Hand-over after my visit to a regional fire service. They fly their own aircraft and pay for their own repairs. They want a battery quadcopter with a stabilised zoom camera, to watch a fire from above and send a live picture to the crew below. It carries no water or hose. We would build 150 a year.

What they need:

- 0.46 h (about 28 minutes) in hover with the camera, down to a fifth of the charge, on no more than 840 W.
- It must use the packs they already own: 22.2 V, 22 Ah, 206 x 92 x 64 mm, 2.5 kg. Crews change them on site without tools.
- Room in the lift for a 0.5 kg accessory under the belly.
- Under 9 kg ready to fly without that accessory, so that one person can lift it.
- Take-off from a clear patch 1.7 m square.
- Travel in a vehicle locker 1.1 m long, 0.65 m wide and 0.5 m high, with no wiring to undo.
- A zoom of at least 15 times. The camera looks from level to straight down and at least 90 degrees to either side without turning the aircraft, and its picture stays level when the aircraft banks.
- Repeated landings at 0.5 m/s, fully loaded, without damage and with the camera off the ground.
- Air of up to 40 C, smoke, soot and drifting hose spray.
- Visible to the crew after dark.
- A hand control on the aircraft that keeps the rotors dead while people work on it.
- Blades, landing gear and arms changed at the station with ordinary hand tools.

Cost aim: 5,000 euros to build, with tooling spread over the first 300 aircraft. Processes and suppliers are open.

# The design

**What the pack and the landing ask**

The pack gives 22.2 V x 22 Ah x 0.8 = 391 Wh, so 840 W lasts 0.465 h. I budget 7.0 kg for that power. The pieces as drawn come to an estimated 8.0 kg, so I size loads at 8.5 kg with the accessory. In a 0.5 m/s landing the 2.49 kg battery presses with 140 N, or 56 N per kg.

**Design decisions**

1. **Large, slow rotors.** Four 560 mm rotors stand 900 mm apart and span 1,460 mm. Rotors of 400 mm would need about 840 x 560/400 = 1,176 W, which drains the pack to a fifth in 20 minutes. At the 4,000 rpm limit each rotor lifts 41 N. Together that is 164 N against 83 N of loaded weight. Hover at 7.0 kg takes an estimated 0.6 N m per motor. At 8.5 kg that becomes 0.73, just over the 0.7 rated. The peak of 1.2 is sure of only twice the hover lift, 137 N in all, so the 41 N is to be measured.

2. **Arms that fold aft, level with the frame.** Rigid arms would measure 990 mm over the motors, too wide for the locker. Detachable arms mean undoing wiring. Arms folded down would strike the ground: they are 378 and 330 mm long, and their axes are only 297 mm up. So the front arms swing back 120 degrees and the rear ones 60. With the blades turned forward, the aircraft packs to about 946 x 540 x 426 mm.

3. **Pins carry the arm, a sleeve locks it.** Full thrust puts 41 N x 0.378 m = 15.5 N m on a front hinge. Two upright 6 mm stainless pins take it over 24 mm, about 650 N each, or 23 MPa in shear. An unlocked arm therefore cannot drop. A threaded sleeve clamps on flats of the hinge block, open or folded. A cross-bolt would stand in the path of the leads, which pass between the pins.

4. **Stock carbon tubes for the arms.** The front tube, 25 x 21 mm, weighs 80 g; the same tube in aluminium would weigh 140 g. Its first bending mode is estimated at 70 Hz on a rigid root, just above the rotors' 67 Hz limit. The tube turns in slit jaws until its motor stands upright, and is then clamped.

5. **A thin aluminium box for the centre.** Two 1 mm 6061 plates lie 40 mm apart, with four webs bonded to the lower one, so that unequal thrusts do not warp the frame. Carbon plates 2 mm thick would weigh about as much (3.1 against 2.7 kg per square metre) and cost more, so the cost aim settles it. The bottom plate also cools four speed controllers of 5 W each.

6. **Blades held on both sides.** At the limit a blade pulls with 660 N. Its shoulder screw stands in the hub below and a 2 mm strap above, so it does not bend as a cantilever. The strap lies nearer the blade and takes 660 x 5.4/9.6 = 371 N, or 19 MPa in shear. The blade's eye has 9 x 4.4 mm of section round its bush, 17 MPa on average. The peak at the hole, in warm, damp nylon and over many starts, is still to be worked out; if it is too high, the eye must grow. Blades are moulded in PA6-GF30, 600 of each hand a year, which pays for two moulds.

7. **Each pair of legs is one hoop.** Legs bolted on singly would bend the 1 mm plates. Here a left and a right leg are one 16 x 1 mm tube that runs on under the belly. A leg takes 56 x 8.5/4 = 119 N, or 131 N in its raked plane. Over 112 mm to the clamp that is 14.7 N m, and 88 MPa on 166 mm3, against a yield of 240. Carbon would need moulded or jointed knees; bent 6061 serves the cost aim.

8. **Three equal joints for the camera.** Two axes could not give level, sideways and downward views together. Gearless motors turn yaw, roll and pitch. An imbalance of 1 mm on 0.65 kg needs 0.006 N m, against 0.06 rated. Travel is limited, so plain leads through hollow shafts do without slip rings. Twelve silicone balls are there to keep rotor vibration from the picture, and the posts pass through the floating plate, so it cannot fall.

9. **A formed canopy over the battery.** The shell is vacuum-formed ABS, 1.3 mm thick. An injection mould this large would be spread over only 300 shells. Four thumb screws in rubber grommets release it, and two straps release the pack.

10. **Hands stay away from the discs.** The battery plug and safety switch stand on the open rear deck; the switch is 193 mm outside the nearest disc. It breaks the motor signals whatever the flight controller does. Pulling the plug isolates everything.

**How the pieces are made**

- Laser-cut aluminium: plates, webs, hub straps, camera back and joint caps. Battery tray and gimbal arms are also bent.
- Turned, then milled where needed: sockets, motor bases and bells, gimbal housings and cups. Shafts are ground.
- Milled: hinge blocks, pods, hubs, leg clamps and camera case.
- Printed PA12: skid tees and canopy intake, which need no tooling that way.
- Routed phenolic laminate: the damped plates and discs.
- Bought: carbon tubes, stators, magnet rings, bearings, speed controllers, radios, 18x zoom block, battery and fasteners.

**Leads**

- Hover draws 38 A at 7.0 kg, or 46 A at 8.0 kg, and the peak is 113 A, through a 150 A fuse and a plug rated 90 A, 120 A peak.
- Phase, lamp and antenna leads run inside the arms. Grommets line the holes in webs, hinges and motors; the plates' windows have broken edges.
- No supply lead fits another rail's plug.

**Order of assembly**

1. Bond the webs to the bottom plate; fit the gimbal posts and video transmitter under it, and speed controllers, radios and power board from above.
2. Build each arm complete, set its motor upright, lower its two dowels into the plate and plug in its leads.
3. Screw on the top plate, then the tray and flight controller.
4. Build the landing gear aside and hang it on eight screws.
5. Hang the gimbal; strap in the battery; close the canopy.
6. Fit the balanced propellers, and plug in the battery last.

**Check against the brief**

- 0.46 h on 840 W: missed on the present estimate. It holds at 7.0 kg. At 8.0 kg, power rises to 840 x (8/7)^1.5 = 1,026 W and the time falls to 0.38 h. Taking out a kilogram is the first job. Weighing must show what arm ends, frame and canopy can give; larger rotors must make up the rest, at more torque. The hover power is then to be measured, as 0.465 h is only 1% over the need.
- Their pack, changed without tools: met for size, on a tray for 206 x 92 mm, and by hand, with four thumb screws, two straps and a plug. To be asked: whether their packs have an XT90 plug and the 150 A fuse. Whatever is missing must be added.
- 0.5 kg accessory: met for lift, at 1.6 times the loaded weight or more. Long hovers with it are to be tested, as the motors then run just over their rating. An overheated one drops the aircraft: with the whole kilogram out and rotors of this size they need an estimated 0.6 x 7.5/7.0 = 0.64 N m, under a tenth below the rating, which those hovers must confirm. Otherwise, or with larger rotors, stronger motors must go in. It has no bracket yet, as the buyer has still to say what will hang there.
- Under 9 kg: met on the 8.0 kg estimate; to be weighed.
- 1.7 m patch: met, 1,460 mm.
- Locker: met, 946 x 540 x 426 mm, with all leads connected.
- Camera: travel met up to 20 degrees of tilt, with 18x zoom, 150 degrees to either side, 110 of pitch and 85 of roll. With a pitch limit of 90, straight down would be out of reach as soon as the nose is raised; the joint itself stops at 160. The view is missed in part: to the side and 23 degrees down, a skid stands in mid-picture. Shorter or retracting skids must clear it. Front legs enter a wide sideways view. Steadiness at full zoom is to be tested.
- Landing at 0.5 m/s: to be tested; 88 MPa worked out with all four legs down. One skid first brings up to 176; a single leg is still to be calculated. The hoops are estimated to take a set from about 1.5 m/s on all four legs, and sooner on one skid. With the legs at rest, the camera clears flat ground by 42 mm in any pitch, and by 33 mm when it is rolled as well.
- 40 C, smoke and spray: to be tested. The power board is varnished and a baffle stands behind the intake, but motors and gimbal are open to soot and spray. Their bearings therefore have rubber seals, in the gimbal of a kind that doesn't rub, as drag would unsteady the picture; the gimbal's boards are varnished, with their sockets masked. Lamp temperatures are estimated, not measured.
- Live picture: transmitter fitted; range to be tested. The crew's receiver must still be chosen.
- Visible after dark: a lamp at each arm's tip; to be tested.
- Rotors kept dead by hand: met once the latching switch is pressed, as it cuts the feed of all four motor signals. The way to it leads through the 340 mm between the rear discs, so an arming delay must bar a start while a hand is there; none is set up yet.
- Station repairs: met with hex keys, a 5.5 mm spanner and cutters for the leads' nylon ties, though an arm change means taking off the top plate, and a new blade means balancing its propeller again. Spares therefore go out as balanced propellers, on two screws each, and as whole arms with the motor set upright.
- 150 a year: not shown. That is three a week by hand, as some screws are too awkward for a robot; the hours for each are to be worked out.
- 5,000 euros: not costed; prices, hours and tooling must be added up before release. Sheet frame, bent hoops, formed canopy and stock tubes serve it.

The arm's 70 Hz against 67 Hz is also thin, since a real hinge is softer than a rigid root. It needs a vibration test with the final motors and rotors on. Stiffer tubes, and a stiffer hinge if they don't suffice, must lift the mode clear of the limit; this may add weight.

**Too heavy, with hot motors, a shaking arm and a skid in the picture**

Lighter parts, larger rotors, stronger motors, stiffer arms and skids clear of the view are not in the model that follows. Flight time, motors, tubes, hinges, blade eyes, skids and the arming delay hold up its release.

design.py (build123d, millimetres) builds the pieces and their assembly, and ends with product, the parts list, where each made piece names the folder of its shop programs. Its other words: bodies: what moves as one, the first standing still; joins: how the copies of a body hold; joints: a tree, each at 0 in the pose drawn; stops: copies that meet at the end of a range; cables: drawn only; order: each copy with the way it comes from, and how far; show: about six seconds of the product at work; bends: pressed aside as the other moves; yearly: how many are made in a year; spec: the ratings, loads, sizes and flows of such a product; drives: what moves each axis; tools: tool points with their payload; balances: it walks, flies, swims or balances; tolerances: datums, sizes and fits that matter, by piece. Part 1 of 4:

FILE: design.py
"""Fire-observation quadcopter: four folding arms, folding propellers, skids and a three-axis zoom camera."""
import functools
import math

from build123d import *


UP, DOWN = (0, 0, 1), (0, 0, -1)
ON, UNDER = (Align.CENTER, Align.CENTER, Align.MIN), (Align.CENTER, Align.CENTER, Align.MAX)
SIDES = (-1, 1)


def sin(angle):
    return math.sin(math.radians(angle))


def cos(angle):
    return math.cos(math.radians(angle))


def tan(angle):
    return math.tan(math.radians(angle))


def square(x, y):
    """Four points about the origin."""
    return [(sx * x, sy * y) for sy in SIDES for sx in SIDES]


def ring_of(radius, count, start=0):
    return [(radius * cos(start + 360 * k / count), radius * sin(start + 360 * k / count)) for k in range(count)]


def both_sides(half):
    """An outline from its right half."""
    return [*half, *[(-x, *rest) for x, *rest in half[::-1] if x]]


def facing(point, way):
    """A place whose z axis points along way."""
    return Plane(point, z_dir=way).location


def spot(place, *point):
    """Where a point of a placed piece lies."""
    return tuple((place * Pos(*point)).position)


# ISO metric screws
PITCH = {2: 0.4, 2.5: 0.45, 3: 0.5, 4: 0.7}
CLEAR = {2: 2.4, 2.5: 2.9, 3: 3.4, 4: 4.5}
CAP_HEAD = {2: 3.8, 3: 5.5}
BUTTON_HEAD = {2.5: (4.7, 1.4), 3: (5.7, 1.65), 4: (7.6, 2.2)}
KEY = {2: 1.5, 2.5: 1.5, 3: 2, 4: 2.5}
SUNK_HEAD = 9  # ISO 10642 M4
M3_WASHER, M5_WASHER = (3.2, 7, 0.5), (5.3, 10, 1)  # ISO 7089
LEAD_IN, PIN_GRIP, GROMMET_GRIP = 0.4, 0.02, 0.1  # chamfers; a dowel and a rubber grommet are so much tight
SEAT_PLAY = 0.02  # a bearing's outer ring slides under its wave washer until the retaining compound has set

# Layout; the nose points to -y
ROTOR_XY, ARM_Z, ARM_ANGLE = 450, 297, 38
FRONT_ARM, REAR_ARM = 378, 330  # fold pin to rotor axis
ARMS = ["front left", "front right", "rear right", "rear left"]
CORNERS = [(-1, -1), (1, -1), (1, 1), (-1, 1)]
HEADINGS = [180 + ARM_ANGLE, -ARM_ANGLE, ARM_ANGLE, 180 - ARM_ANGLE]
SPINS = [1, -1, 1, -1]  # 1 turns anticlockwise from above
HUB_POSE = [128, 81, 135, 55]
BLADE_POSE = [(-90, 90), (90, -90), (73, -90), (-90, 90)]  # stowed; 0 is spread
WHIP_ARMS = (1, 2, 3)
TIPS = [Pos(sx * ROTOR_XY, sy * ROTOR_XY, ARM_Z) * Rot(0, 0, a) for (sx, sy), a in zip(CORNERS, HEADINGS)]
ROOTS = [tip * Pos(-length, 0, 0) for tip, length in zip(TIPS, (FRONT_ARM, FRONT_ARM, REAR_ARM, REAR_ARM))]

# Arm fold: x runs out along the arm from the upright pins, and the arm folds toward +y; a left arm has the same block upside down
FOLDS = [120, 120, 60, 60]  # all four arms fold aft, level with the frame
BLOCKS = [root * Rot(90 - 90 * sx, 0, 0) for root, (sx, _) in zip(ROOTS, CORNERS)]
BLOCK_END, BLOCK_W, BLOCK_H, BLOCK_WALL, CHEEK_T, CHEEK_LEAD = -46, 30, 40, 2, 5.5, 1
FLAT_R, NOTCH, NOTCH_R, WALL_END_R = 18, 17, 5, 6  # the cheeks end in three sides of a hexagon; the sleeve clamps on one, open or folded
BLOCK_SCREWS = [(x, s * 10.5) for x in (-42, -31) for s in SIDES]
BLOCK_DOWELS, DOWEL, DOWEL_PLAY = [(-36.5, s * 11) for s in SIDES], (3, 6), 0.04  # ISO 2338; they set the arm's heading
BLOCK_WINDOWS = [([(-36.5, 0)], 14), ([(-21, -5)], 10)]
PIN_D, PIN_L, PIN_HEAD, PIN_PRESS, PIN_PLAY = 6, 10.5, (9, 2.5), 0.03, 0.04
HINGE_BUSH, FORK_PLAY = (PIN_D, 8, 4, 12, 1), 0.05  # bore, outside, length, flange and its thickness
LUG_R, LUG_T, STOP_D, STOP_X = 8, 5, 4, 9  # a folded arm's lugs lie on an ISO 2338 pin
FORK_D, FORK_FLAT, SHOULDER_X, SEAT_X, LEADWAY_D = 31, 14.3, 13, 16, 16
LOCK_D, LOCK_PITCH, LOCK_X, RELIEF_D = 33, 1.5, (22, 37.5), 30.6  # M33 x 1.5 on the socket
SLEEVE_D, SLEEVE_X, SLEEVE_EDGE, SLEEVE_TRAVEL = 38, (FLAT_R, 36), 0.5, 4.5
SOCKET_D, SOCKET_END, SOCKET_PLAY, SOCKET_R = 30, 56, 0.05, 2
JAW_X, JAW_SLIT, JAW_CUT = SLEEVE_X[1] + SLEEVE_TRAVEL, 3, (1.5, -3)  # a cross cut frees the jaws: its width and height
JAW_EARS, SOCKET_BOLTS, SOCKET_BOLT_Z = (12, -21.5), (45.5, 52.5), -18
CATCH_PAD, CATCH_AT, CATCH_SCREWS, CATCH_TAP = 20, 52.5, [(0, 0), (8, 0)], 5.2  # the pad stops the sleeve too
CATCH_T, CATCH_W, CATCH_R, CATCH_BEND, CATCH_X, CATCH_TIP = 0.4, 8, 2, 30, (-3.5, 19), 2
TUBE_D, TUBE_WALL, TUBE_END, BOND_GAP = 25, 2, -3, 0.1  # roll-wrapped carbon tube; this wall puts an arm's first mode at 70 Hz or more on a rigid root

# Pod and motor: x runs out along the arm from the rotor axis, z up from the tube's axis
POD_X, POD_W, POD_Z, POD_BEVEL, POD_BORE = (-33, 28), 32, (-15.5, 14), (4.5, 9), 23.5
POD_BOLTS, POD_PIN_HOLE = (-25, -9), 3.2  # a short screw from each side, whose tip pins the bonded tube
POD_WINDOW, POD_WINDOW_X, COAX_HOLE = (12, 13, 3.5), 17.5, 4
MOTOR_SCREWS, MOTOR_TAP = square(13, 13), 6.8
COVER_D, COVER_T, COVER_BOSS, COVER_CHAMFER, COVER_SCREWS, COVER_TAP = 24, 2.5, (11, 6.5), 0.6, [(0, -8.5), (0, 8.5)], 4.2
WHIP_D, WHIP_L, WHIP_STUD, WHIP_PITCH, STUD_L = 4, 13, 6, 0.75, 6
LAMP_D, LAMP_X, LAMP_CROWN, LAMP_BORE, LAMP_ROOM, LAMP_SCREW_X = 25, (23, 41), 10, 16, 11, 25.5
LAMP_GROOVE = (21.4, 2.2)  # the screws' tips stand in it
LAMP_BOARD_D, LAMP_BOARD_T = 19, 1.6
LAMP_PADS = [(-2, -5), (2, -5)]
MOTOR_D, MOTOR_Z = 90, (17.5, 41)
BASE_D, BASE_FLOOR, BASE_RIM, BASE_CONE = 88, 16, 15, (58, 7)
BASE_TROUGH, BASE_WINDOW_Y, BASE_WINDOW_R = (22.5, 63.5), 17.6, 3  # between the bearing tube and the stator's rim; open beside the pod
BASE_VENTS, BASE_VENT_D = ring_of(38.5, 12, 15), 8  # under the coils
BASE_LEAD_X, BASE_LEAD_D, BASE_GATE = 20.5, 12, 14
STATOR_D, STATOR_Z, STATOR_BORE, STATOR_YOKE, STATOR_SEAT, TEETH, POLES = 83, (24, 32), 66, 70, 67.5, 36, 42
TOOTH, COIL_BUILD, COIL_END, MAGNET_OVER = 2, 1.8, 2, 0.5
AIR_GAP, RING_BORE, RING_TOP, BELL_T, BELL_BORE = 0.5, 88, 35.5, 1.5, 86
BELL_VENTS, BELL_VENT_Z, BELL_VENT_D, BELL_VENT_R = 8, (36.3, 39.3), 40, 60  # sawn into the skirt; they fling out the air that rises between the coils
MOTOR_BEARING, MOTOR_BEARING_Z, MOTOR_SHOULDER = (10, 19, 5), (17, 28), 16.5  # 6800
MOTOR_SPRING = (15.3, 18.6, 0.25, 1)  # wave washer under the upper bearing: bore, outside, sheet, working height
SHAFT_LAND, SHAFT_Z, SHAFT_TAP, SHAFT_KEY = 12.6, (15.5, 38), 8, (9.5, 8, 2)  # the tip's diameter, flats and length: the bell holds the shaft for its screw
BELL_PAD, BELL_BOSS = (32, 35.5), (12, 43.5)
MOTOR_TUBE_TOP = MOTOR_BEARING_Z[1] + MOTOR_BEARING[2]

# Propeller: x runs through the two pivots
PIVOT_R, BLADE_L, BLADE_SWING = 30, 250, 90
HUB_W, HUB_TOP, HUB_LAND_Z, HUB_POST_D, HUB_POST_TAP = 18, 52.4, 57, 5, 5
HUB_SIDE_HOLES, HUB_SIDE_D = [(x, 46.5) for x in (-21, 21)], 6
HUB_SCREWS, HUB_SCREW_Z, HUB_GAP, HUB_KEY_HOLE = [(-12, 0), (12, 0)], 47.5, 16, 6  # the hub is open from HUB_GAP inward, down to its screws
STRAP_W, STRAP_T = 16, 2
PIVOT_D, PIVOT_L, PIVOT_HEAD, PIVOT_PLAY = 5, 12, (9, 4), 0.02  # the shoulder lies close in both hub and strap
PIVOT_ZONE, STRAP_BORE = 0.03, PIVOT_D + 0.02  # position of the pivots' holes in both pieces; the play takes it up, so any strap goes on any hub
ROOT_SPRING, ROOT_SPRING_GAP = (5.3, 10, 0.5), 0.7  # DIN 137 wave washer: it clamps the root between a steel washer and the bush's flange
ROOT_BUSH, ROOT_BUSH_GRIP = (PIVOT_D + 0.02, 7, 5, 10, 1), 0.1  # bore, outside, length, flange and its thickness
ROOT_T, ROOT_R, ROOT_NECK, ROOT_L = 4.4, 8, 8.5, 16
ROOT_Z = HUB_TOP + ROOT_SPRING_GAP + M5_WASHER[2] + ROOT_T / 2
STRAP_Z = ROOT_Z + ROOT_T / 2 + ROOT_BUSH[4]
PIVOT_Z = STRAP_Z + STRAP_T - PIVOT_L
# station, leading and trailing edge across, their heights, thickness
BLADE_ROWS = [(10, 7, -7, 0, 0, 3.8), (34, 11.5, -16.5, 1.5, -3.8, 4), (58, 16.5, -29, 3.8, -10, 3.8), (82, 18, -33.5, 4.5, -12.2, 3.5),
              (106, 17.3, -30.8, 4, -10.6, 3.2), (130, 16, -26.8, 3.2, -8.4, 2.9), (154, 14.5, -23, 2.3, -6.6, 2.7), (178, 13, -19.6, 1.4, -5.3, 2.4),
              (202, 11.4, -16.3, 0.5, -4.4, 2.1), (226, 9.4, -12.8, -0.5, -3.9, 1.8), (BLADE_L, 6, -8, -1.5, -3.6, 1.5)]
BLADE_EDGE, BLADE_CAMBER = 0.9, 0.035  # trailing edge thick enough to fill

# Centre frame: four webs bonded on the bottom plate, which cools the speed controllers; the top plate is screwed on over their tabs
PLATE_T, PLATE_HALF, EAR_HALF, EAR_X = 1, 114, 19, -14.5
PANEL_T = 2
FLOOR_Z, DECK_Z = ARM_Z - BLOCK_H / 2, ARM_Z + BLOCK_H / 2 + PLATE_T  # top faces of the two plates
BELLY_Z = FLOOR_Z - PLATE_T
WEB_X, WEB_Y, WEB_HALVES = 100, (-219, 248.5), (124, 160)  # side webs; front and rear web
WEB_HOLE, WEB_PITCH, WEB_LEADS_Y, WEB_GROMMET = 30, 36, 180, (26, 34, 1.2)  # an arm's leads pass a side web in a grommet: bore, flange and its thickness
SIDE_TABS, END_TABS, TAB_L, TAB_PLAY = (-162, 18, 198), (-54, 54), 10, 0.2
TOP_WINDOWS = [[(47, -206), (90, -206), (90, -160), (47, -160)], [(30, -118), (88, -118), (88, -92), (30, -92)], [(14, 52), (80, 52), (80, 130)], [(4, 56), (74, 138), (4, 138)],
               [(82, -78), (82, 38), (8, -20)], [(4, -84), (74, -84), (4, -29)], [(4, 44), (4, -11), (74, 44)]]  # right half, all under the canopy
BOTTOM_WINDOWS = [[(62, -208), (93, -208), (93, -160), (62, -160)], [(10, -131), (44, -131), (44, -72)], [(52, -62), (52, 34), (92, -14)], [(50, -76), (93, -76), (93, -25)],
                  [(93, -3), (93, 76), (28, 76)], [(9, 36), (46, 36), (9, 84)], [(20, 86), (58, 86), (58, 140)], [(9, 88), (56, 152), (9, 152)],
                  [(22, 160), (93, 160), (93, 234)], [(10, 160), (88, 241), (10, 241)]]  # right half
PILOT_WINDOW, BELLY_WINDOW, BELLY_WINDOW_Y = (48, 56), (56, 66), -172  # under the flight controller, and over the gimbal
WINDOW_R, EDGE_BREAK = 5, 0.2  # the cut edges of plates and webs are broken on both faces

# Landing gear: each leg runs on under the belly into its opposite, so that no bending reaches the plates
SKID_X, SKID_Z, SKID_D, SKID_WALL, SKID_L = 219, 17, 20, 1, 464  # roll-wrapped carbon tube
FOOT_D, FOOT_L, FOOT_END, FOOT_BORE = 34, 38, 6, 18
LEG_D, LEG_WALL, LEG_R, LEG_KNEE, LEG_FOOT_Y, LEG_SHORT = 16, 1, 36, (146, 125, 264), 15, 15.5
LEG_FALL = math.hypot(LEG_KNEE[2] - SKID_Z, LEG_KNEE[1] - LEG_FOOT_Y)
LEG_BEND = math.degrees(math.atan2(LEG_FALL, SKID_X - LEG_KNEE[0]))
LEG_RAKE = math.degrees(math.atan2(LEG_KNEE[1] - LEG_FOOT_Y, LEG_KNEE[2] - SKID_Z))
LEG_SPLAY = math.degrees(math.atan2(SKID_X - LEG_KNEE[0], LEG_KNEE[2] - SKID_Z))
LEG_RUN = 2 * (LEG_KNEE[0] - LEG_R * tan(LEG_BEND / 2))
LEG_DROP = math.hypot(LEG_FALL, SKID_X - LEG_KNEE[0]) - LEG_R * tan(LEG_BEND / 2) - LEG_SHORT
CLAMP_X, CLAMP, CLAMP_GAP, CLAMP_SCREWS = 107, (10, 33), 0.6, [(0, -12), (0, 12)]  # two like halves, screwed up into the spacers
TEE_L, TEE_D, TEE_RIB_D, TEE_RIBS, TEE_SOCKET, TEE_GAP, TEE_WEB = 92, 26, 30, (-43, -14, 14, 43), (21, 40), 0.6, 6.5
TEE_SKID_BOLTS, TEE_PINCH, TEE_BOSS = [(-30, 0), (30, 0)], [(-40, 18), (0, 20), (40, 18)], (8.5, 14.5)

# Canopy
CANOPY_WALL = 1.3
CANOPY_FOOT, CANOPY_RIM, CANOPY_TOP = 236, DECK_Z + 2, 430
NOSE_Y = -327
CHEEK, HIP, TAIL = (120, -307, 12), (132, -195, 200), (106, 150, 28)  # corners in plan and their radii
SIDE_DRAFT, TAIL_DRAFT = 3, 5
SLOPE_AT, SLOPE_ANGLE, SLOPE_CROWN = (-325, 288), 30.5, 430
CREST = [(-340, [(150, 356), (104, 375), (69, 393), (59, 402), (0, 428)]),
         (170, [(150, 317), (112, 332), (76, 365), (63, 405), (0, 413)])]  # two sections: shoulder, flank, spine, roof
CREST_RADII = [-40, -16, 12, 40]  # negative where hollow
BROW_R, CREASE_R = 12, 7
SCOOP_AT, SCOOP_ANGLE, SCOOP_CROWN, SCOOP_DRAFT = (-235, 360), 20, 300, 3
SCOOP_PLAN = [(30, -235, 20), (55, -135, 0)]
INTAKE_END, INTAKE_SLOT = -165, (-3, 2)
INTAKE_WALL, INTAKE_FLANGE, INTAKE_VENTS = 1.6, 7, (-16, -8, 0, 8, 16)
BAFFLE_W, BAFFLE_AT = 42, (-226.5, 339)  # behind the vents; the spray that it catches drips out ahead of the frame
CANOPY_TRIM = [(-340, 235, 0), (-246, 267, 10), (-228, CANOPY_RIM, 10), (170, CANOPY_RIM, 0)]  # lower edge from the side
DOME_Y, DOME_D, DOME_H, DOME_PAD, DOME_SCREWS, DOME_LEAD = 102, 44, 7, (50, 418.5), [(-14, 0), (14, 0)], 6
TAIL_NOTCH = (24, 356)  # width and top: the battery's leads and the intake's air leave here
POST_Y, POST_SIZE, POST_SCREW_Z, POST_STEP, POST_LEDGE, POST_R = (-152, 84), (20, 8, 15), 10.5, (-9, 5), 2, 1.5  # the canopy's rim rests on the ledges
CANOPY_GROMMET, THUMB_SCREW = (3, 5, 1.5, 8, 1.5), (10, 12, 2.5)  # bore, hole, groove, flange and its thickness; length and head of the M3 screw that it keeps
POST_PLAY = (CANOPY_GROMMET[2] - CANOPY_WALL) / 2

# Battery and electronics
BATTERY, BATTERY_Y, BAND_Y, BAND_W, BAND_T = (92, 206, 64), 28, (-50, 50), 20, 1.5
TRAY_T, TRAY_LIFT, TRAY_SCREWS, TRAY_R = 1.5, 10, square(90, 94), 2  # the feet stand beside the side webs
TRAY_BAR, TRAY_FLANGE, TRAY_STOP = (192, 16), 172, 12  # cross bars, stiffened by an end stop behind and ahead of the battery
TRAY_Z, PAD_T = DECK_Z + TRAY_LIFT, 1
PLUG_Y, PLUG, PLUG_Z, PLUG_POLES, PLUG_GRIP, PLUG_SCREWS = 220, (22, 11), (4, 18, 32), 11, 0.04, [(-16, 0), (16, 0)]  # XT90 on the open rear deck: tops of flange, socket and plug
BOARD, BOARD_R, BOARD_T, BOARD_Y, BOARD_LIFT, BOARD_SCREWS = (96, 100), 4, 2, -18, 10, square(42, 44)
BOARD_Z = FLOOR_Z + BOARD_LIFT
BATTERY_PADS = [(-8, -41), (8, -41)]  # plus, minus
BRANCH_PADS = [[(sx * 41, sy * 32), (sx * 41, sy * 22)] for sx, sy in CORNERS]  # plus, minus
BATTERY_HOLE, BRANCH_HOLE = 4.6, 2.4  # for 8 and 14 AWG
LAMP_PLUGS = [(sx * 40, sy * 8) for sx, sy in CORNERS]
SUPPLY_PLUGS = {"controller": (-20, 42), "radio": (-4, 42), "gimbal": (10, 41), "video": (24, 43)}
ESC, ESC_AT, ESC_SCREWS, ESC_INLET = (68, 25, 9), (74, 112), [(-26, 0), (26, 0)], (8, 16, 8)  # each lies on heat paste; its inlet is an XT60
PHASE_Z, TIE_X, TIE_LOOP = 6.5, 38, (10.6, 6, 7.6)  # leads leave a speed controller; the tie's place
PILOT, PILOT_Y, PILOT_BALLS, PILOT_SOCKETS = (82, 50, 16), -156, square(36, 20), (15, 28)
RADIO, RADIO_Y, ENCODER, ENCODER_Y = (64, 40, 14), 80, (64, 50, 14), 150
SENDER, SENDER_AT = (30, 50, 12), (-50, -180)
UNIT_SCREWS = [(0, -14), (0, 14)]
AERIAL_DROP, AERIAL_R, AERIAL_ANGLE, AERIAL_L, LOBE_R = 34, 16, 68, 56, 10
AERIAL_NUT, AERIAL_PIN, AERIAL_STEM = (8, 8), 3, 4.4  # its nut, across flats and long, turns on the stem
SWITCH_AT, SWITCH_D, SWITCH_L = (-45, 205), 7, 17

# Gimbal: the origin lies on the yaw axis, level with the other two
GIMBAL_AT, GIMBAL_POSE, GIMBAL_RANGE = (0, -160, 100), (-9, 14, 8), (150, 85, 110)  # yaw, roll, pitch; past 90, to look straight down with the nose raised
DRIVE_D, DRIVE_L, HOUSING_L, CUP_START, CUP_END_T = 42, 25, 10, 10.5, 4  # one joint, z from its back to its output
HOUSING_ROOM, HOUSING_TUBE, HOUSING_SEAT, HOUSING_PHASES = (32, 7), 19, 21, (3, -12.3)
DRIVE_BEARING, DRIVE_BEARING_Z, DRIVE_SHOULDER = (8, 16, 5), (7, 14.5), 14  # 688
DRIVE_SPRING, CLIP_SHIM, ENCODER_RING = (12.8, 15.6, 0.2, 0.9), 0.5, (12, 1.5)  # wave washer under the front bearing; the shim keeps the circlip off the rear one's seal
DRIVE_STATOR, DRIVE_STATOR_Z, DRIVE_RING, DRIVE_RING_Z, DRIVE_BACK_IRON, CUP_STEP = 34, (13, 18), (34.8, 39), (12, 19), 1.2, 37
SPINDLE_BORE, SPINDLE_LAND, SPINDLE_START, SPINDLE_PRESS, CLIP = 5, 10.4, 4, 0.03, (7.6, 0.8)
DOG, REBATE, REBATE_END = (6, 2), (20.8, 3, 8.2), 12  # a dog on the cup runs in a rebate of the housing and stops at 160 degrees, before the harness is wrung
DRIVER_D, DRIVER_Z, DRIVER_SCREWS = 30, (2.2, 3.2), [(0, -13), (0, 13)]
INLET_X, INLET_Z, OUTLET_AT, COIL_ROOM, COIL_HOLE, INLET_HOLE = 13, -3.4, 112, 8, 26, 10  # behind each driver lie its sockets and the harness's twist coil
BACK_SCREWS, BACK_TAP, OUTPUT_SCREWS = ring_of(18.5, 4, 45), 6.6, ring_of(10, 4, 45)
DRIVE_TUBE_TOP = DRIVE_BEARING_Z[1] + DRIVE_BEARING[2]
LINK_T, LINK_W, LINK_FOOT, YAW_LINK_R, ROLL_LINK_R = COIL_ROOM, 20, 28, 24, 12
LINK_SLOT, LINK_GROMMET, CAP_T = (5, 33), (16.5, 21, 3.4), 1  # the harness dips through this slot into the coil's room, which a cap shuts
YAW_Z, ROLL_Y, PITCH_X = 76, 68, 14  # the three output faces
YAW_LEAD = 24  # the camera hangs so far ahead of the yaw axis, and balances the roll motor and the arms
CASE, CASE_WALL, CASE_Y, CASE_R, CASE_INSIDE_R, CASE_PORT, CASE_TAP = 56, 1.5, (-40, 44), 7, 13, 24, 5
CASE_X = PITCH_X - CASE / 2
BEZEL_T, HOOD_D, HOOD_L, HOOD_BORE, WINDOW, BACK_T = 3, 46, 10, 39, (42, 2), 2
ZOOM, ZOOM_Y, ZOOM_SOCKET = (41, 44), (-38, 38), (3.5, 8, 5)  # the socket is reached with the back off
BALL_D, BALL_H, BALL_NECK, BALL_LIP = 13, 12, 7, (9.5, 1.2)
HANGERS, HANGER_D, HANGER_HOLE, HANGER_TAP, DISC_D, BALL_RING = square(51, 53), 7, 10, 8, 38, 12
CARRIER_Z = GIMBAL_AT[2] + YAW_Z + DRIVE_L
DISC_Z = CARRIER_Z - BALL_H
HANGER_L = BELLY_Z - DISC_Z
CONTROL_BOX, CONTROL_FEET, CONTROL_SCREWS = (45, 58, 22), COIL_ROOM - PANEL_T, [(0, -25), (0, 25)]
GIMBAL_PLUG, ARM_PLUG_AT = (16, 7, 4.5), (34, 5)


# ---- helpers for shapes
def rounded(corners):
    """A face through corners (x, y, radius)."""
    with BuildSketch() as outline:
        Polygon(*[c[:2] for c in corners], align=None)
        for x, y, r in corners:
            if r:
                fillet(outline.vertices().sort_by_distance((x, y, 0))[0], r)
    face = outline.sketch.face()
    return face if face.normal_at().Z > 0 else -face


def inset(face, by):
    return Face(face.outer_wire().offset_2d(-by, kind=Kind.INTERSECTION)) if by else face


def turned(profile, axis=Axis.Z):
    """Revolves a closed profile of (diameter, place along the axis)."""
    with BuildSketch(Plane.XZ) as half:
        Polygon(*[(a, d / 2) if axis == Axis.X else (d / 2, a) for d, a in profile], align=None)
    revolve(half.sketch, axis)


def drilled(places, d, depth):
    """Holes that go in along -z of each place."""
    with Locations(*places):
        Cylinder(d / 2, depth, align=UNDER, mode=Mode.SUBTRACT)


def tapped(places, m, depth):
    """Blind threads, with the tap drill's run-out under them."""
    drilled(places, m, depth)
    drilled(places, m - PITCH[m], depth + 1.6 * PITCH[m])


def lead_in(places, d):
    """Chamfers the mouths of bores."""
    with Locations(*places):
        Cone(d / 2 - LEAD_IN, d / 2 + LEAD_IN, 2 * LEAD_IN, align=UNDER, mode=Mode.SUBTRACT)


def level(points, z, way=UP):
    return [facing((x, y, z), way) for x, y in points]


def shifted(points, x, y):
    return [(px + x, py + y) for px, py in points]


def cut_circles(holes):
    for points, d in holes:
        with Locations(*points):
            Circle(d / 2, mode=Mode.SUBTRACT)


# ---- standard parts
def key_socket(m, top, depth):
    with BuildSketch(Plane.XY.offset(top)) as hexagon:
        RegularPolygon(KEY[m] / 2, 6, major_radius=False)
    extrude(hexagon.sketch, -depth, mode=Mode.SUBTRACT)


def shank(m, length):
    return [(0, -length), (0.76 * m, -length), (m, 0.12 * m - length)]


@functools.cache
def make_cap_screw(m, length):
    """ISO 4762."""
    with BuildPart() as screw:
        turned([*shank(m, length), (m, 0), (CAP_HEAD[m], 0), (CAP_HEAD[m], 0.9 * m), (0.91 * CAP_HEAD[m], m), (0, m)])
        key_socket(m, m, 0.55 * m)
    return screw.part


@functools.cache
def make_button_screw(m, length):
    """ISO 7380."""
    d, k = BUTTON_HEAD[m]
    with BuildPart() as screw:
        turned([*shank(m, length), (m, 0), (d, 0), (d, 0.15 * k), (0.82 * d, 0.6 * k), (0.5 * d, k), (0, k)])
        key_socket(m, k, 0.6 * k)
    return screw.part


def make_end_screw():
    """ISO 10642 M4 x 12."""
    with BuildPart() as screw:
        turned([*shank(4, 12), (4, (4 - SUNK_HEAD) / 2), (SUNK_HEAD, 0), (0, 0)])
        key_socket(4, 0, 1.8)
    return screw.part


@functools.cache
def make_lock_nut():
    """ISO 10511 M3."""
    with BuildPart() as nut:
        with BuildSketch():
            RegularPolygon(5.5 / 2, 6, major_radius=False, rotation=30)
        extrude(amount=2.4)
        Cylinder(2.6, 4, align=ON)
        Cylinder(1.5, 4, align=ON, mode=Mode.SUBTRACT)
    return nut.part


@functools.cache
def make_standoff(length):
    """Hexagon standoff, M3 in both ends."""
    with BuildPart() as standoff:
        with BuildSketch():
            RegularPolygon(5.5 / 2, 6, major_radius=False)
        extrude(amount=length)
        drilled([Pos(0, 0, length), Rot(180, 0, 0)], 3, min(8, length / 2))
    return standoff.part


@functools.cache
def make_ring(bore, outside, width, broken=0):
    """A washer, bush or ring that stands on z = 0."""
    with BuildPart() as ring:
        turned([(bore, 0), (outside, 0), (outside, width), (bore, width)])
        if broken:
            chamfer(ring.edges().filter_by(GeomType.CIRCLE), broken)
    return ring.part


def make_grommet(bore, hole, length):
    """A rubber sleeve for a hole; it stands on z = 0."""
    return make_ring(bore, hole + GROMMET_GRIP, length)


def make_lead_tie():
    """A cable tie on its adhesive foot; leads pass along x."""
    width, height, z = TIE_LOOP
    with BuildPart() as tie:
        with BuildSketch(Plane.YZ):
            Rectangle(width + 4, z - height / 2, align=(Align.CENTER, Align.MIN))
            with Locations((0, z)):
                RectangleRounded(width + 2, height + 2, 2)
                RectangleRounded(width, height, 1, mode=Mode.SUBTRACT)
        extrude(amount=2.5, both=True)
    return tie.part


def make_inner_ring(bearing):
    bore, outside, width = bearing
    return make_ring(bore, bore + 0.32 * (outside - bore), width, 0.2)


def make_outer_ring(bearing):
    """With the balls and seals."""
    bore, outside, width = bearing
    return make_ring(bore + 0.38 * (outside - bore), outside, width, 0.2)


def make_dowel(d, length):
    """ISO 2338."""
    with BuildPart() as pin:
        Cylinder(d / 2, length, align=ON)
        chamfer(pin.edges().filter_by(GeomType.CIRCLE), 0.1 * d)
    return pin.part


@functools.cache
def make_flanged_bush(bore, outside, length, flange, thick, grip=0):
    """The flange lies on z = 0."""
    with BuildPart() as bush:
        turned([(bore, thick), (flange, thick), (flange, 0), (outside + grip, 0), (outside + grip, thick - length + 0.6), (outside - 0.4, thick - length), (bore, thick - length)])
    return bush.part


@functools.cache
def make_wave_washer(bore, outside, sheet, height):
    """Three waves, at their working height."""
    wave = (height - sheet) / 2
    rims = [Edge.make_spline([(d / 2 * cos(a), d / 2 * sin(a), wave + wave * cos(3 * a)) for a in range(0, 360, 10)], periodic=True) for d in (bore, outside)]
    with BuildPart() as washer:
        extrude(Face.make_surface_from_curves(*rims), sheet, dir=UP)
    return washer.part


@functools.cache
def make_panel_grommet(bore, hole, groove, flange, thick):
    """Its groove starts at z = 0."""
    with BuildPart() as grommet:
        turned([(bore, -thick), (flange, -thick), (flange, 0), (hole, 0), (hole, groove), (flange, groove), (flange, groove + thick), (bore, groove + thick)])
    return grommet.part


def make_thumb_screw():
    """DIN 653 M3; the knurl is left off."""
    length, d, k = THUMB_SCREW
    with BuildPart() as screw:
        turned([*shank(3, length), (3, 0), (d - 0.6, 0), (d, 0.3), (d, k - 0.3), (d - 0.6, k), (0, k)])
    return screw.part


def make_pivot_screw():
    """Shoulder screw 5 x 12, M4; the shoulder stands on z = 0."""
    (d, k), shoulder = PIVOT_HEAD, PIVOT_D - PIVOT_PLAY
    with BuildPart() as screw:
        turned([*shank(4, 8), (4, -2), (3, -2), (3, 0), (shoulder, 0), (shoulder, PIVOT_L), (d, PIVOT_L), (d, PIVOT_L + k - 0.4), (d - 0.8, PIVOT_L + k), (0, PIVOT_L + k)])
        key_socket(4, PIVOT_L + k, 2)
    return screw.part


def make_circlip():
    """DIN 471, 8 x 0.8."""
    inner = CLIP[0] / 2
    with BuildPart() as clip:
        with BuildSketch():
            with Locations((0, 0.3)):
                Circle(inner + 1.2)
            with Locations((-2.1, -0.6 * inner), (2.1, -0.6 * inner)):
                Rectangle(2.4, inner + 3.2, align=(Align.CENTER, Align.MAX))
            Circle(inner + 3.2, mode=Mode.INTERSECT)
            Circle(inner, mode=Mode.SUBTRACT)
            Rectangle(1.8, 12, align=(Align.CENTER, Align.MAX), mode=Mode.SUBTRACT)
            cut_circles([([(-2.1, -5.4), (2.1, -5.4)], 1.2)])
        extrude(amount=CLIP[1])
    return clip.part


# ---- arm fold
CHEEK_Z = BLOCK_H / 2 - CHEEK_T  # the cheeks' inner faces
LUG_Z = CHEEK_Z - FORK_PLAY - HINGE_BUSH[4]  # the lugs' outer faces
BLOCK_FACES = [Pos(0, 0, BLOCK_H / 2), facing((0, 0, -BLOCK_H / 2), DOWN)]
STOP_PINS = {fold: spot(Rot(0, 0, fold), STOP_X, LUG_R + STOP_D / 2, 0)[:2] for fold in FOLDS}
BLOCK_BORES = [([(0, 0)], PIN_D), (list(STOP_PINS.values()), STOP_D - PIN_GRIP), (BLOCK_DOWELS, DOWEL[0] - PIN_GRIP)]
PIN_OUTSIDE = [(PIN_D - 1, -PIN_L), (PIN_D - PIN_PLAY, 1 - PIN_L), (PIN_D - PIN_PLAY, -CHEEK_T), (PIN_D + PIN_PRESS, 0.5 - CHEEK_T), (PIN_D + PIN_PRESS, 0), (PIN_HEAD[0], 0)]
SOCKET_BORE = TUBE_D + SOCKET_PLAY
SOCKET_OUTSIDE = [(FORK_D, SHOULDER_X), (FORK_D, LOCK_X[0]), (LOCK_D, LOCK_X[0] + 1), (LOCK_D, LOCK_X[1]), (RELIEF_D, LOCK_X[1]), (RELIEF_D, JAW_X)]
SOCKET_INSIDE = [(SOCKET_BORE + 2 * LEAD_IN, SOCKET_END), (SOCKET_BORE, SOCKET_END - LEAD_IN), (SOCKET_BORE, SEAT_X)]
SOCKET_HOLES = [facing((x, JAW_EARS[0] / 2, SOCKET_BOLT_Z), (0, 1, 0)) for x in SOCKET_BOLTS]
SLEEVE_OUTSIDE = [(SLEEVE_D - 2 * SLEEVE_EDGE, SLEEVE_X[0]), (SLEEVE_D, SLEEVE_X[0] + SLEEVE_EDGE), (SLEEVE_D, SLEEVE_X[1] - SLEEVE_EDGE), (SLEEVE_D - 2 * SLEEVE_EDGE, SLEEVE_X[1])]
CATCH = Pos(CATCH_AT, 0, CATCH_PAD) * Rot(0, 0, 180)
CATCH_HOLES = [CATCH * Pos(x, y, 0) for x, y in CATCH_SCREWS]
CATCH_FALL = (CATCH_PAD - SLEEVE_D / 2 - (2 * CATCH_R + CATCH_T) * (1 - cos(CATCH_BEND))) / sin(CATCH_BEND)  # the straight between its bends


def cheek_plan():
    """Three flats round the pin, and a notch for the sleeve of an arm that is folded furthest."""
    x, y, _ = spot(Rot(0, 0, max(FOLDS)), FLAT_R, NOTCH, 0)
    corners = [(*at, 0) for at in ring_of(FLAT_R / cos(30), 6, -30)[:3]]
    side = BLOCK_W / 2
    return rounded([(BLOCK_END, -side, 2), (SHOULDER_X, -side, 0), *corners, (x, y, NOTCH_R), (x + (side - y) / tan(max(FOLDS)), side, 0), (BLOCK_END, side, 2)])


def make_hinge_block():
    """Two cheeks and a wall, whose end stops the open arm."""
    with BuildPart() as block:
        extrude(cheek_plan(), BLOCK_H / 2, both=True)
        with Locations((0, BLOCK_WALL - BLOCK_W / 2, 0)):
            Box(-4 * BLOCK_END, 2 * BLOCK_W, 2 * CHEEK_Z, align=(Align.CENTER, Align.MIN, Align.CENTER), mode=Mode.SUBTRACT)
        with BuildSketch(Plane.XZ):
            with Locations((SHOULDER_X, 0)):
                RectangleRounded(BLOCK_W, 2 * CHEEK_Z, WALL_END_R, align=(Align.MIN, Align.CENTER))
            Polygon(*[(FLAT_R + x, s * (CHEEK_Z + CHEEK_LEAD + x)) for x, s in ((-2, -1), (1, -1), (1, 1), (-2, 1))], align=None)
        extrude(amount=BLOCK_W, both=True, mode=Mode.SUBTRACT)
        for points, d in (*BLOCK_BORES, *BLOCK_WINDOWS, (BLOCK_SCREWS, 3)):
            drilled(level(points, BLOCK_H / 2), d, BLOCK_H)
        lead_in(BLOCK_FACES, PIN_D)
    return block.part


def make_hinge_pin():
    """Pressed into a cheek up to its head, which lies on z = 0."""
    d, k = PIN_HEAD
    with BuildPart() as pin:
        turned([(0, -PIN_L), *PIN_OUTSIDE, (d, k), (0, k)])
    return pin.part


def jaw_section():
    """The ring with its ears and the catch's pad; x is across and y up."""
    with BuildSketch() as section:
        Circle(SOCKET_D / 2)
        Rectangle(JAW_EARS[0], -JAW_EARS[1], align=(Align.CENTER, Align.MAX))
        Rectangle(CATCH_W, CATCH_PAD, align=(Align.CENTER, Align.MIN))
        fillet([v for v in section.vertices() if JAW_EARS[1] - 1 < v.Y < CATCH_PAD - 1 and abs(v.X) < SOCKET_D / 3], SOCKET_R)
    return section.sketch


def make_arm_socket():
    """A fork, the sleeve's thread, and slit jaws in which the tube is turned until its motor stands upright."""
    with BuildPart() as socket:
        with BuildSketch(Plane.YZ.offset(-LUG_R)):
            RectangleRounded(2 * LUG_R, 2 * LUG_Z, 1)
            Rectangle(FORK_D, 2 * (LUG_Z - LUG_T), mode=Mode.SUBTRACT)
        extrude(amount=LUG_R + SHOULDER_X)
        with BuildSketch():
            SlotCenterPoint((SHOULDER_X, 0), (0, 0), 2 * LUG_R)
            Circle(HINGE_BUSH[1] / 2, mode=Mode.SUBTRACT)
        extrude(amount=BLOCK_H, both=True, mode=Mode.INTERSECT)
        turned([(0, SHOULDER_X), *SOCKET_OUTSIDE, (0, JAW_X)], Axis.X)
        extrude(Plane.YZ.offset(JAW_X) * jaw_section(), SOCKET_END - JAW_X, dir=(1, 0, 0))
        with BuildSketch(Plane.YZ.offset(SHOULDER_X)):  # two flats pass between the cheeks
            Rectangle(BLOCK_H, BLOCK_H)
            Rectangle(BLOCK_H, 2 * FORK_FLAT, mode=Mode.SUBTRACT)
        extrude(amount=LOCK_X[0] - SHOULDER_X, mode=Mode.SUBTRACT)
        mouth = [facing((SOCKET_END, 0, 0), (1, 0, 0))]
        drilled(mouth, SOCKET_BORE, SOCKET_END - SEAT_X)
        drilled(mouth, LEADWAY_D, SOCKET_END - SHOULDER_X)
        lead_in(mouth, SOCKET_BORE)
        with Locations((JAW_X, 0, JAW_CUT[1])):
            Box(JAW_CUT[0], BLOCK_H, BLOCK_H, align=(Align.MIN, Align.CENTER, Align.MAX), mode=Mode.SUBTRACT)
            Box(SOCKET_END - JAW_X, JAW_SLIT, BLOCK_H, align=(Align.MIN, Align.CENTER, Align.MAX), mode=Mode.SUBTRACT)
        drilled(SOCKET_HOLES, CLEAR[3], JAW_EARS[0] / 2)
        drilled(SOCKET_HOLES, 3, JAW_EARS[0])
        tapped(CATCH_HOLES, 2, CATCH_TAP)
    return socket.part


def make_lock_sleeve():
    with BuildPart() as sleeve:
        turned([*SLEEVE_OUTSIDE, (LOCK_D, SLEEVE_X[1]), (LOCK_D, SLEEVE_X[0])], Axis.X)
    return sleeve.part


def catch_plan(end):
    with BuildSketch() as plan:
        with Locations((CATCH_X[0], 0)):
            Rectangle(end - CATCH_X[0], CATCH_W, align=(Align.MIN, Align.CENTER))
        cut_circles([(CATCH_SCREWS, CLEAR[2])])
    return plan.sketch


def make_catch_spring():
    """A leaf that dips onto the sleeve's knurl; z = 0 is the socket's pad."""
    with BuildPart() as leaf:
        with BuildSketch(Plane.XZ):
            with BuildLine():
                flat = Line((CATCH_X[0], CATCH_T / 2), (CATCH_X[1], CATCH_T / 2))
                down = JernArc(flat @ 1, flat % 1, CATCH_R + CATCH_T / 2, -CATCH_BEND)
                fall = PolarLine(down @ 1, CATCH_FALL, -CATCH_BEND)
                nose = JernArc(fall @ 1, fall % 1, CATCH_R + CATCH_T / 2, 2 * CATCH_BEND)
                PolarLine(nose @ 1, CATCH_TIP, CATCH_BEND)
            trace(line_width=CATCH_T)
        extrude(amount=CATCH_W / 2, both=True)
        drilled(level(CATCH_SCREWS, CATCH_T), CLEAR[2], CATCH_T)
    return leaf.part


def make_arm_tube(arm):
    """x = 0 is the fold pin; the holes are drilled through the pod's at fitting."""
    with BuildPart() as tube:
        turned([(TUBE_D, SEAT_X), (TUBE_D, arm + TUBE_END), (TUBE_D - 2 * TUBE_WALL, arm + TUBE_END), (TUBE_D - 2 * TUBE_WALL, SEAT_X)], Axis.X)
        drilled([facing((arm + x, TUBE_D / 2, 0), (0, 1, 0)) for x in POD_BOLTS], POD_PIN_HOLE, TUBE_D)
    return tube.part


def make_front_arm_tube():
    return make_arm_tube(FRONT_ARM)


def make_rear_arm_tube():
    return make_arm_tube(REAR_ARM)


# ---- pod
POD_SECTION = both_sides([(POD_W / 2 - POD_BEVEL[0], POD_Z[0], 2), (POD_W / 2, POD_Z[0] + POD_BEVEL[1], 6), (POD_W / 2, POD_Z[1], 0.5)])
POD_BOLT_HOLES = [facing((x, s * POD_W / 2, 0), (0, s, 0)) for s in SIDES for x in POD_BOLTS]
LAMP_HOLES = [facing((LAMP_SCREW_X, s * POD_W / 2, 0), (0, s, 0)) for s in SIDES]
LAMP_SPIGOT = POD_BORE - 0.1
LAMP_GROOVE_X = tuple(LAMP_SCREW_X + s * LAMP_GROOVE[1] / 2 for s in SIDES)


def make_pod():
    with BuildPart() as pod:
        extrude(Plane.YZ.offset(POD_X[0]) * rounded(POD_SECTION), POD_X[1] - POD_X[0])
        for x, side, d in zip(POD_X, SIDES, (TUBE_D + BOND_GAP, POD_BORE)):
            mouth = [facing((x, 0, 0), (side, 0, 0))]
            drilled(mouth, d, abs(x - TUBE_END))
            lead_in(mouth, d)
        with BuildSketch(Plane.XY.offset(POD_Z[1])):
            with Locations((POD_WINDOW_X, 0)):
                RectangleRounded(*POD_WINDOW)
        extrude(amount=-POD_Z[1], mode=Mode.SUBTRACT)
        drilled(POD_BOLT_HOLES, 3, POD_W / 2)
        drilled(LAMP_HOLES, 2, POD_W / 2)
        drilled(level([(0, 0)], POD_Z[0], DOWN), COAX_HOLE, -POD_Z[0])
        tapped(level(MOTOR_SCREWS, POD_Z[1]), 3, MOTOR_TAP)
        tapped(level(COVER_SCREWS, POD_Z[0], DOWN), 2, COVER_TAP)
    return pod.part


def make_pod_cover():
    """The whip's foot; z = 0 is the pod's underside."""
    with BuildPart() as cover:
        Cylinder(COVER_D / 2, COVER_T, align=UNDER)
        Cylinder(COVER_BOSS[0] / 2, COVER_BOSS[1], align=UNDER)
        chamfer(cover.edges().filter_by(GeomType.CIRCLE).group_by(Axis.Z)[0], COVER_CHAMFER)
        drilled([Pos()], WHIP_STUD, COVER_BOSS[1])
        drilled(level(COVER_SCREWS, 0), CLEAR[2], COVER_T)
    return cover.part


def make_whip():
    """Stub antenna with a threaded foot; it hangs from z = 0."""
    with BuildPart() as whip:
        turned([(0, STUD_L), (WHIP_STUD, STUD_L), (WHIP_STUD, 0), (WHIP_STUD + 2, 0), (WHIP_STUD + 2, -1), (WHIP_D, -2), (WHIP_D, 0.8 - WHIP_L), (WHIP_D - 1.6, -WHIP_L), (0, -WHIP_L)])
    return whip.part


def make_lamp_dome():
    near, far = LAMP_GROOVE_X
    spigot = [(LAMP_SPIGOT - 2 * LEAD_IN, LAMP_X[0]), (LAMP_SPIGOT, LAMP_X[0] + LEAD_IN), (LAMP_SPIGOT, near), (LAMP_GROOVE[0], near), (LAMP_GROOVE[0], far), (LAMP_SPIGOT, far), (LAMP_SPIGOT, POD_X[1])]
    with BuildPart() as dome:
        turned([(0, LAMP_X[0]), *spigot, (LAMP_D, POD_X[1]), (LAMP_D, LAMP_X[1]), (0, LAMP_X[1])], Axis.X)
        fillet(dome.edges().filter_by(GeomType.CIRCLE).sort_by(Axis.X)[-1], LAMP_CROWN)
        mouth = [facing((LAMP_X[0], 0, 0), (-1, 0, 0))]
        drilled(mouth, LAMP_BORE, LAMP_ROOM)
        drilled(mouth, LAMP_BOARD_D + 0.2, LAMP_BOARD_T)
    return dome.part


def make_lamp_board():
    with BuildPart() as board:
        Cylinder(LAMP_BOARD_D / 2, LAMP_BOARD_T, align=ON)
    return board.part


# ---- motors
BASE_TOP = [(STATOR_BORE - 0.05 - 2 * LEAD_IN, MOTOR_TUBE_TOP), (STATOR_BORE - 0.05, MOTOR_TUBE_TOP - LEAD_IN), (STATOR_BORE - 0.05, STATOR_Z[0]),
            (STATOR_SEAT, STATOR_Z[0]), (STATOR_SEAT, BASE_FLOOR), (BASE_D, BASE_FLOOR)]
BASE_UNDER = [BASE_CONE, (BASE_D, BASE_RIM)]
BASE_SEAT, MOTOR_SPRING_Z = MOTOR_BEARING[1] + SEAT_PLAY, MOTOR_BEARING_Z[1] - MOTOR_SPRING[3]
BASE_UPPER_SEAT = [(BASE_SEAT + 2 * LEAD_IN, MOTOR_TUBE_TOP), (BASE_SEAT, MOTOR_TUBE_TOP - LEAD_IN), (BASE_SEAT, MOTOR_SPRING_Z), (MOTOR_SHOULDER, MOTOR_SPRING_Z)]
BASE_LOWER_SEAT = [(BASE_SEAT + 2 * LEAD_IN, POD_Z[1]), (BASE_SEAT, POD_Z[1] + LEAD_IN), (BASE_SEAT, MOTOR_BEARING_Z[0] + MOTOR_BEARING[2]), (MOTOR_SHOULDER, MOTOR_BEARING_Z[0] + MOTOR_BEARING[2])]
BASE_CHANNEL = POD_W + 0.2
BELL_FLOOR, SHAFT_KEY_Z, KEY_PLAY = MOTOR_Z[1] - BELL_T, SHAFT_Z[1] - SHAFT_KEY[2], 0.1
BELL_RIM = [(RING_BORE - 0.05 - 2 * LEAD_IN, MOTOR_TUBE_TOP), (RING_BORE - 0.05, MOTOR_TUBE_TOP + LEAD_IN), (RING_BORE - 0.05, RING_TOP), (MOTOR_D, RING_TOP)]
BELL_UNDER = [(SHAFT_LAND, MOTOR_TUBE_TOP), (SHAFT_LAND, BELL_PAD[1]), BELL_PAD, (BELL_PAD[0], BELL_FLOOR), (BELL_BORE, BELL_FLOOR), (BELL_BORE, MOTOR_TUBE_TOP)]
BELL_TOP = [(BELL_BOSS[0] - 2 * LEAD_IN, BELL_BOSS[1]), (BELL_BOSS[0], BELL_BOSS[1] - LEAD_IN), (BELL_BOSS[0], MOTOR_Z[1]), (MOTOR_D, MOTOR_Z[1])]
BELL_INSIDE = [(MOTOR_BEARING[0] + 0.02, MOTOR_TUBE_TOP), (MOTOR_BEARING[0] + 0.02, SHAFT_KEY_Z + 0.3), (CLEAR[4], SHAFT_KEY_Z + 0.3)]
SHAFT_OUTSIDE = [(SHAFT_KEY[0] - 2 * LEAD_IN, SHAFT_Z[1]), (SHAFT_KEY[0], SHAFT_Z[1] - LEAD_IN), (SHAFT_KEY[0], SHAFT_KEY_Z), (MOTOR_BEARING[0], SHAFT_KEY_Z - LEAD_IN),
                 (MOTOR_BEARING[0], MOTOR_BEARING_Z[0]), (SHAFT_LAND, MOTOR_BEARING_Z[0]), (SHAFT_LAND, SHAFT_Z[0])]
SPACER = (MOTOR_BEARING[0] + 0.1, SHAFT_LAND, MOTOR_BEARING_Z[1] - MOTOR_BEARING_Z[0] - MOTOR_BEARING[2])


def base_windows():
    with BuildSketch() as pair:
        Circle(BASE_TROUGH[1] / 2)
        Rectangle(BASE_D, 2 * BASE_WINDOW_Y, mode=Mode.SUBTRACT)
        fillet([v for v in pair.vertices() if abs(v.Y) < BASE_WINDOW_Y + 1], BASE_WINDOW_R)
    return pair.sketch

def make_motor_base():
    with BuildPart() as base:
        turned([*BASE_TOP, *BASE_UNDER[::-1], (BASE_LOWER_SEAT[0][0], BASE_CONE[1]), *BASE_LOWER_SEAT, *BASE_UPPER_SEAT[::-1],
                (BASE_TROUGH[0], MOTOR_TUBE_TOP), (BASE_TROUGH[0], BASE_FLOOR), (BASE_TROUGH[1], BASE_FLOOR), (BASE_TROUGH[1], MOTOR_TUBE_TOP)])
        with Locations((0, 0, POD_Z[1])):  # straddles the pod
            Box(BASE_D, BASE_CHANNEL, POD_Z[1], align=UNDER, mode=Mode.SUBTRACT)
        with Locations((BASE_LEAD_X, 0, BASE_FLOOR)):  # the windings' ends pass the rim here
            Box(BASE_D, BASE_GATE, MOTOR_TUBE_TOP, align=(Align.MIN, Align.CENTER, Align.MIN), mode=Mode.SUBTRACT)
        extrude(base_windows(), BASE_FLOOR, dir=UP, mode=Mode.SUBTRACT)
        for points, d in ((BASE_VENTS, BASE_VENT_D), ([(BASE_LEAD_X, 0)], BASE_LEAD_D), (MOTOR_SCREWS, CLEAR[3])):
            drilled(level(points, BASE_FLOOR), d, BASE_FLOOR)
    return base.part


def bell_keyway():
    with BuildSketch() as keyway:
        Circle(SHAFT_KEY[0] / 2 + 0.15)
        Rectangle(SHAFT_LAND, SHAFT_KEY[1] + KEY_PLAY, mode=Mode.INTERSECT)
        fillet([v for v in keyway.vertices() if abs(v.Y) > 1], 1.25)
    return keyway.sketch


def make_motor_bell():
    with BuildPart() as bell:
        turned([*BELL_UNDER, *BELL_RIM, *BELL_TOP[::-1], (SUNK_HEAD, BELL_BOSS[1]), (CLEAR[4], BELL_BOSS[1] - (SUNK_HEAD - CLEAR[4]) / 2), *BELL_INSIDE[::-1]])
        extrude(Pos(0, 0, SHAFT_KEY_Z) * bell_keyway(), SHAFT_KEY[2] + 0.5, dir=UP, mode=Mode.SUBTRACT)
        drilled(level(ring_of(BELL_VENT_R, BELL_VENTS), BELL_VENT_Z[1]), BELL_VENT_D, BELL_VENT_Z[1] - BELL_VENT_Z[0])
        drilled(level(HUB_SCREWS, MOTOR_Z[1]), 3, MOTOR_Z[1] - BELL_PAD[1])
    return bell.part


def make_motor_shaft():
    with BuildPart() as shaft:
        turned([(0, SHAFT_Z[1]), *SHAFT_OUTSIDE, (0, SHAFT_Z[0])])
        with BuildSketch(Plane.XY.offset(SHAFT_KEY_Z)):
            Circle(SHAFT_LAND)
            Rectangle(SHAFT_LAND, SHAFT_KEY[1], mode=Mode.SUBTRACT)
        extrude(amount=SHAFT_KEY[2], mode=Mode.SUBTRACT)
        tapped([Pos(0, 0, SHAFT_Z[1])], 4, SHAFT_TAP)
    return shaft.part


def make_bearing_spacer():
    return make_ring(*SPACER)


def make_stack(d, yoke, bore, z, teeth, tooth):
    """A lamination stack with T-shaped teeth."""
    with BuildPart() as stack:
        with BuildSketch(Plane.XY.offset(z[0])):
            with PolarLocations(d / 2, teeth):
                Rectangle(d / 2 - yoke / 2 + 1, tooth, align=(Align.MAX, Align.CENTER))
                Rectangle(1.2, 0.8 * math.pi * d / teeth, align=(Align.MAX, Align.CENTER))
            Circle(d / 2, mode=Mode.INTERSECT)
            Circle(yoke / 2)
            Circle(bore / 2, mode=Mode.SUBTRACT)
        extrude(amount=z[1] - z[0])
    return stack.part


def make_windings(d, yoke, z, teeth, tooth, build, end, tab=None):
    """A coil on each tooth, and the ring of wire that links them."""
    r0, r1, middle, height, under = yoke / 2 + 0.3, d / 2 - 1.5, (z[0] + z[1]) / 2, z[1] - z[0], z[0] - end - 0.5
    with BuildPart() as coil:
        with BuildSketch(Plane.YZ.offset(r0)):
            with Locations((0, middle)):
                RectangleRounded(tooth + 2 * build, height + 2 * end, 0.9 * build)
                Rectangle(tooth, height, mode=Mode.SUBTRACT)
        extrude(amount=r1 - r0)
    with BuildPart() as windings:
        with PolarLocations(0, teeth):
            add(coil.part)
        turned([(2 * r0 + 1, z[0] - 0.3), (2 * r0 + 3, z[0] - 0.3), (2 * r0 + 3, under), (2 * r0 + 1, under)])
        if tab:
            with Locations((tab - 2, 0, under)):
                Box(r0 + 3 - tab, 11, 1, align=(Align.MIN, Align.CENTER, Align.MIN))
    return windings.part


def make_magnet_ring(outside, bore, z, inside, magnet_z, poles):
    """A steel ring with its magnets."""
    with BuildPart() as ring:
        with BuildSketch(Plane.XY.offset(magnet_z[0])):
            with PolarLocations(inside / 2, poles):
                Rectangle((bore - inside) / 2 + 0.05, 0.8 * math.pi * inside / poles, align=(Align.MIN, Align.CENTER))
        extrude(amount=magnet_z[1] - magnet_z[0])
        turned([(bore, z[0]), (outside, z[0]), (outside, z[1]), (bore, z[1])])
    return ring.part


# ---- propeller
HUB_LAND = PIVOT_R - ROOT_NECK  # the blades' necks meet its corners at 90 degrees
PIVOTS = [(PIVOT_R, 0), (-PIVOT_R, 0)]
HUB_CROSS_HOLES = [facing((x, HUB_W / 2, z), (0, 1, 0)) for x, z in HUB_SIDE_HOLES]
HUB_RECESS = (BELL_BOSS[0] + 0.1, BELL_BOSS[1] - MOTOR_Z[1] + 0.5)


def make_hub():
    with BuildPart() as hub:
        with BuildSketch(Plane.XY.offset(MOTOR_Z[1])):
            SlotCenterToCenter(2 * PIVOT_R, HUB_W)
        extrude(amount=HUB_TOP - MOTOR_Z[1])
        with Locations((0, 0, HUB_TOP)):
            Box(2 * HUB_LAND, HUB_W, HUB_LAND_Z - HUB_TOP, align=ON)
        with Locations((0, 0, HUB_SCREW_Z)):
            Box(2 * HUB_GAP, HUB_W, STRAP_Z - HUB_SCREW_Z, align=ON, mode=Mode.SUBTRACT)
            Cylinder(HUB_POST_D / 2, STRAP_Z - HUB_SCREW_Z, align=ON)
        drilled(level([(0, 0)], MOTOR_Z[1], DOWN), *HUB_RECESS)
        drilled(level(HUB_SCREWS, HUB_SCREW_Z), CLEAR[3], HUB_SCREW_Z - MOTOR_Z[1])
        drilled(level(PIVOTS, HUB_TOP), PIVOT_D, HUB_TOP - PIVOT_Z)
        drilled(level(PIVOTS, HUB_TOP), 4, HUB_TOP - MOTOR_Z[1])
        tapped([Pos(0, 0, STRAP_Z)], 2.5, HUB_POST_TAP)
        drilled(HUB_CROSS_HOLES, HUB_SIDE_D, HUB_W)
    return hub.part


def make_hub_strap():
    """Ties the two pivots together; the key reaches the hub's screws through it."""
    with BuildPart() as strap:
        with BuildSketch():
            SlotCenterToCenter(2 * PIVOT_R, STRAP_W)
            cut_circles([(PIVOTS, STRAP_BORE), (HUB_SCREWS, HUB_KEY_HOLE), ([(0, 0)], CLEAR[2.5])])
        extrude(amount=STRAP_T)
    return strap.part


def camber_point(row, f, side=0):
    """A point of a blade's section, f of the chord behind the leading edge: on its mean line, or on its upper (1) or lower (-1) face."""
    x, lead, trail, z_lead, z_trail, thick = row
    mean = z_lead + (z_trail - z_lead) * f + 4 * BLADE_CAMBER * (lead - trail) * f * (1 - f) * (z_trail != 0)
    half = BLADE_EDGE / 2 * math.sqrt(f) + 1.3 * (thick - 0.6 * BLADE_EDGE) * math.sqrt(f) * (1 - f)
    return Vector(x, lead + (trail - lead) * f, mean + side * half)


def blade_section(row):
    steps = (0.03, 0.12, 0.3, 0.55, 0.8, 1)
    points = [*[camber_point(row, f, 1) for f in steps[::-1]], camber_point(row, 0), *[camber_point(row, f, -1) for f in steps]]
    places = [*[-math.sqrt(f) for f in steps[::-1]], 0, *[math.sqrt(f) for f in steps]]
    return Face(Wire([Edge.make_spline(points, parameters=places), Edge.make_line(points[-1], points[0])]))


@functools.cache
def make_anticlockwise_blade():
    """x runs out from the pivot."""
    flare = (ROOT_NECK - ROOT_R) / (HUB_W / 2)
    with BuildPart() as blade:
        loft([blade_section(row) for row in BLADE_ROWS])
        with BuildSketch():
            Circle(ROOT_R)
            Polygon((0, -ROOT_R), (HUB_W / 2, -ROOT_NECK), (ROOT_L, -ROOT_NECK - flare), (ROOT_L + 2, 0), (ROOT_L, ROOT_NECK + flare), (HUB_W / 2, ROOT_NECK), (0, ROOT_R), align=None)
            Circle(ROOT_BUSH[1] / 2, mode=Mode.SUBTRACT)
        extrude(amount=ROOT_T / 2, both=True)
    return blade.part


def make_clockwise_blade():
    with BuildPart() as blade:
        add(mirror(make_anticlockwise_blade(), Plane.XZ, mode=Mode.PRIVATE))
    return blade.part


# ---- centre frame
def plate_outline():
    def flank(root):
        x, y, _ = spot(root, EAR_X, EAR_HALF * (1 if root is ROOTS[1] else -1), 0)
        return [(x, y, 3), (PLATE_HALF, y - math.copysign((x - PLATE_HALF) * tan(ARM_ANGLE), y), 20)]
    front, rear = spot(ROOTS[1], EAR_X, -EAR_HALF, 0), spot(ROOTS[2], EAR_X, EAR_HALF, 0)
    return rounded(both_sides([(*front[:2], 3), *flank(ROOTS[1]), *flank(ROOTS[2])[::-1], (*rear[:2], 3)]))


def windows(halves):
    return [rounded([(s * x, y, WINDOW_R) for x, y in half]) for half in halves for s in SIDES]


def in_plan(places, points):
    return [spot(place, x, y, 0)[:2] for place in places for x, y in points]


def wall_place(side, y):
    """On the deck under the canopy's side wall: x points out through the wall, and its grommet's groove starts at x = 0."""
    side_in, tail_in = ((DECK_Z + POST_SCREW_Z - CANOPY_FOOT) * tan(a) for a in (SIDE_DRAFT, TAIL_DRAFT))
    taper = math.degrees(math.atan2(HIP[0] - TAIL[0], TAIL[1] - tail_in + side_in - HIP[1]))
    x = HIP[0] - (y - HIP[1]) * tan(taper) - (side_in - POST_SCREW_Z * tan(SIDE_DRAFT) + CANOPY_WALL + POST_PLAY) / cos(taper)
    return Pos(side * x, y, DECK_Z) * Rot(0, 0, 90 - side * (90 - taper))


POSTS = [wall_place(s, y) for y in POST_Y for s in SIDES]
POST_FOOT = (4.5 - POST_SIZE[0], 0)
POST_SCREW = facing((-POST_SCREW_Z * tan(SIDE_DRAFT), 0, POST_SCREW_Z), (cos(SIDE_DRAFT), 0, sin(SIDE_DRAFT)))
POST_THREAD = POST_SCREW * Pos(0, 0, -CANOPY_GROMMET[4])
ESCS = [Pos(sx * ESC_AT[0], sy * ESC_AT[1], FLOOR_Z) * Rot(0, 0, 90 * sy) for sx, sy in CORNERS]
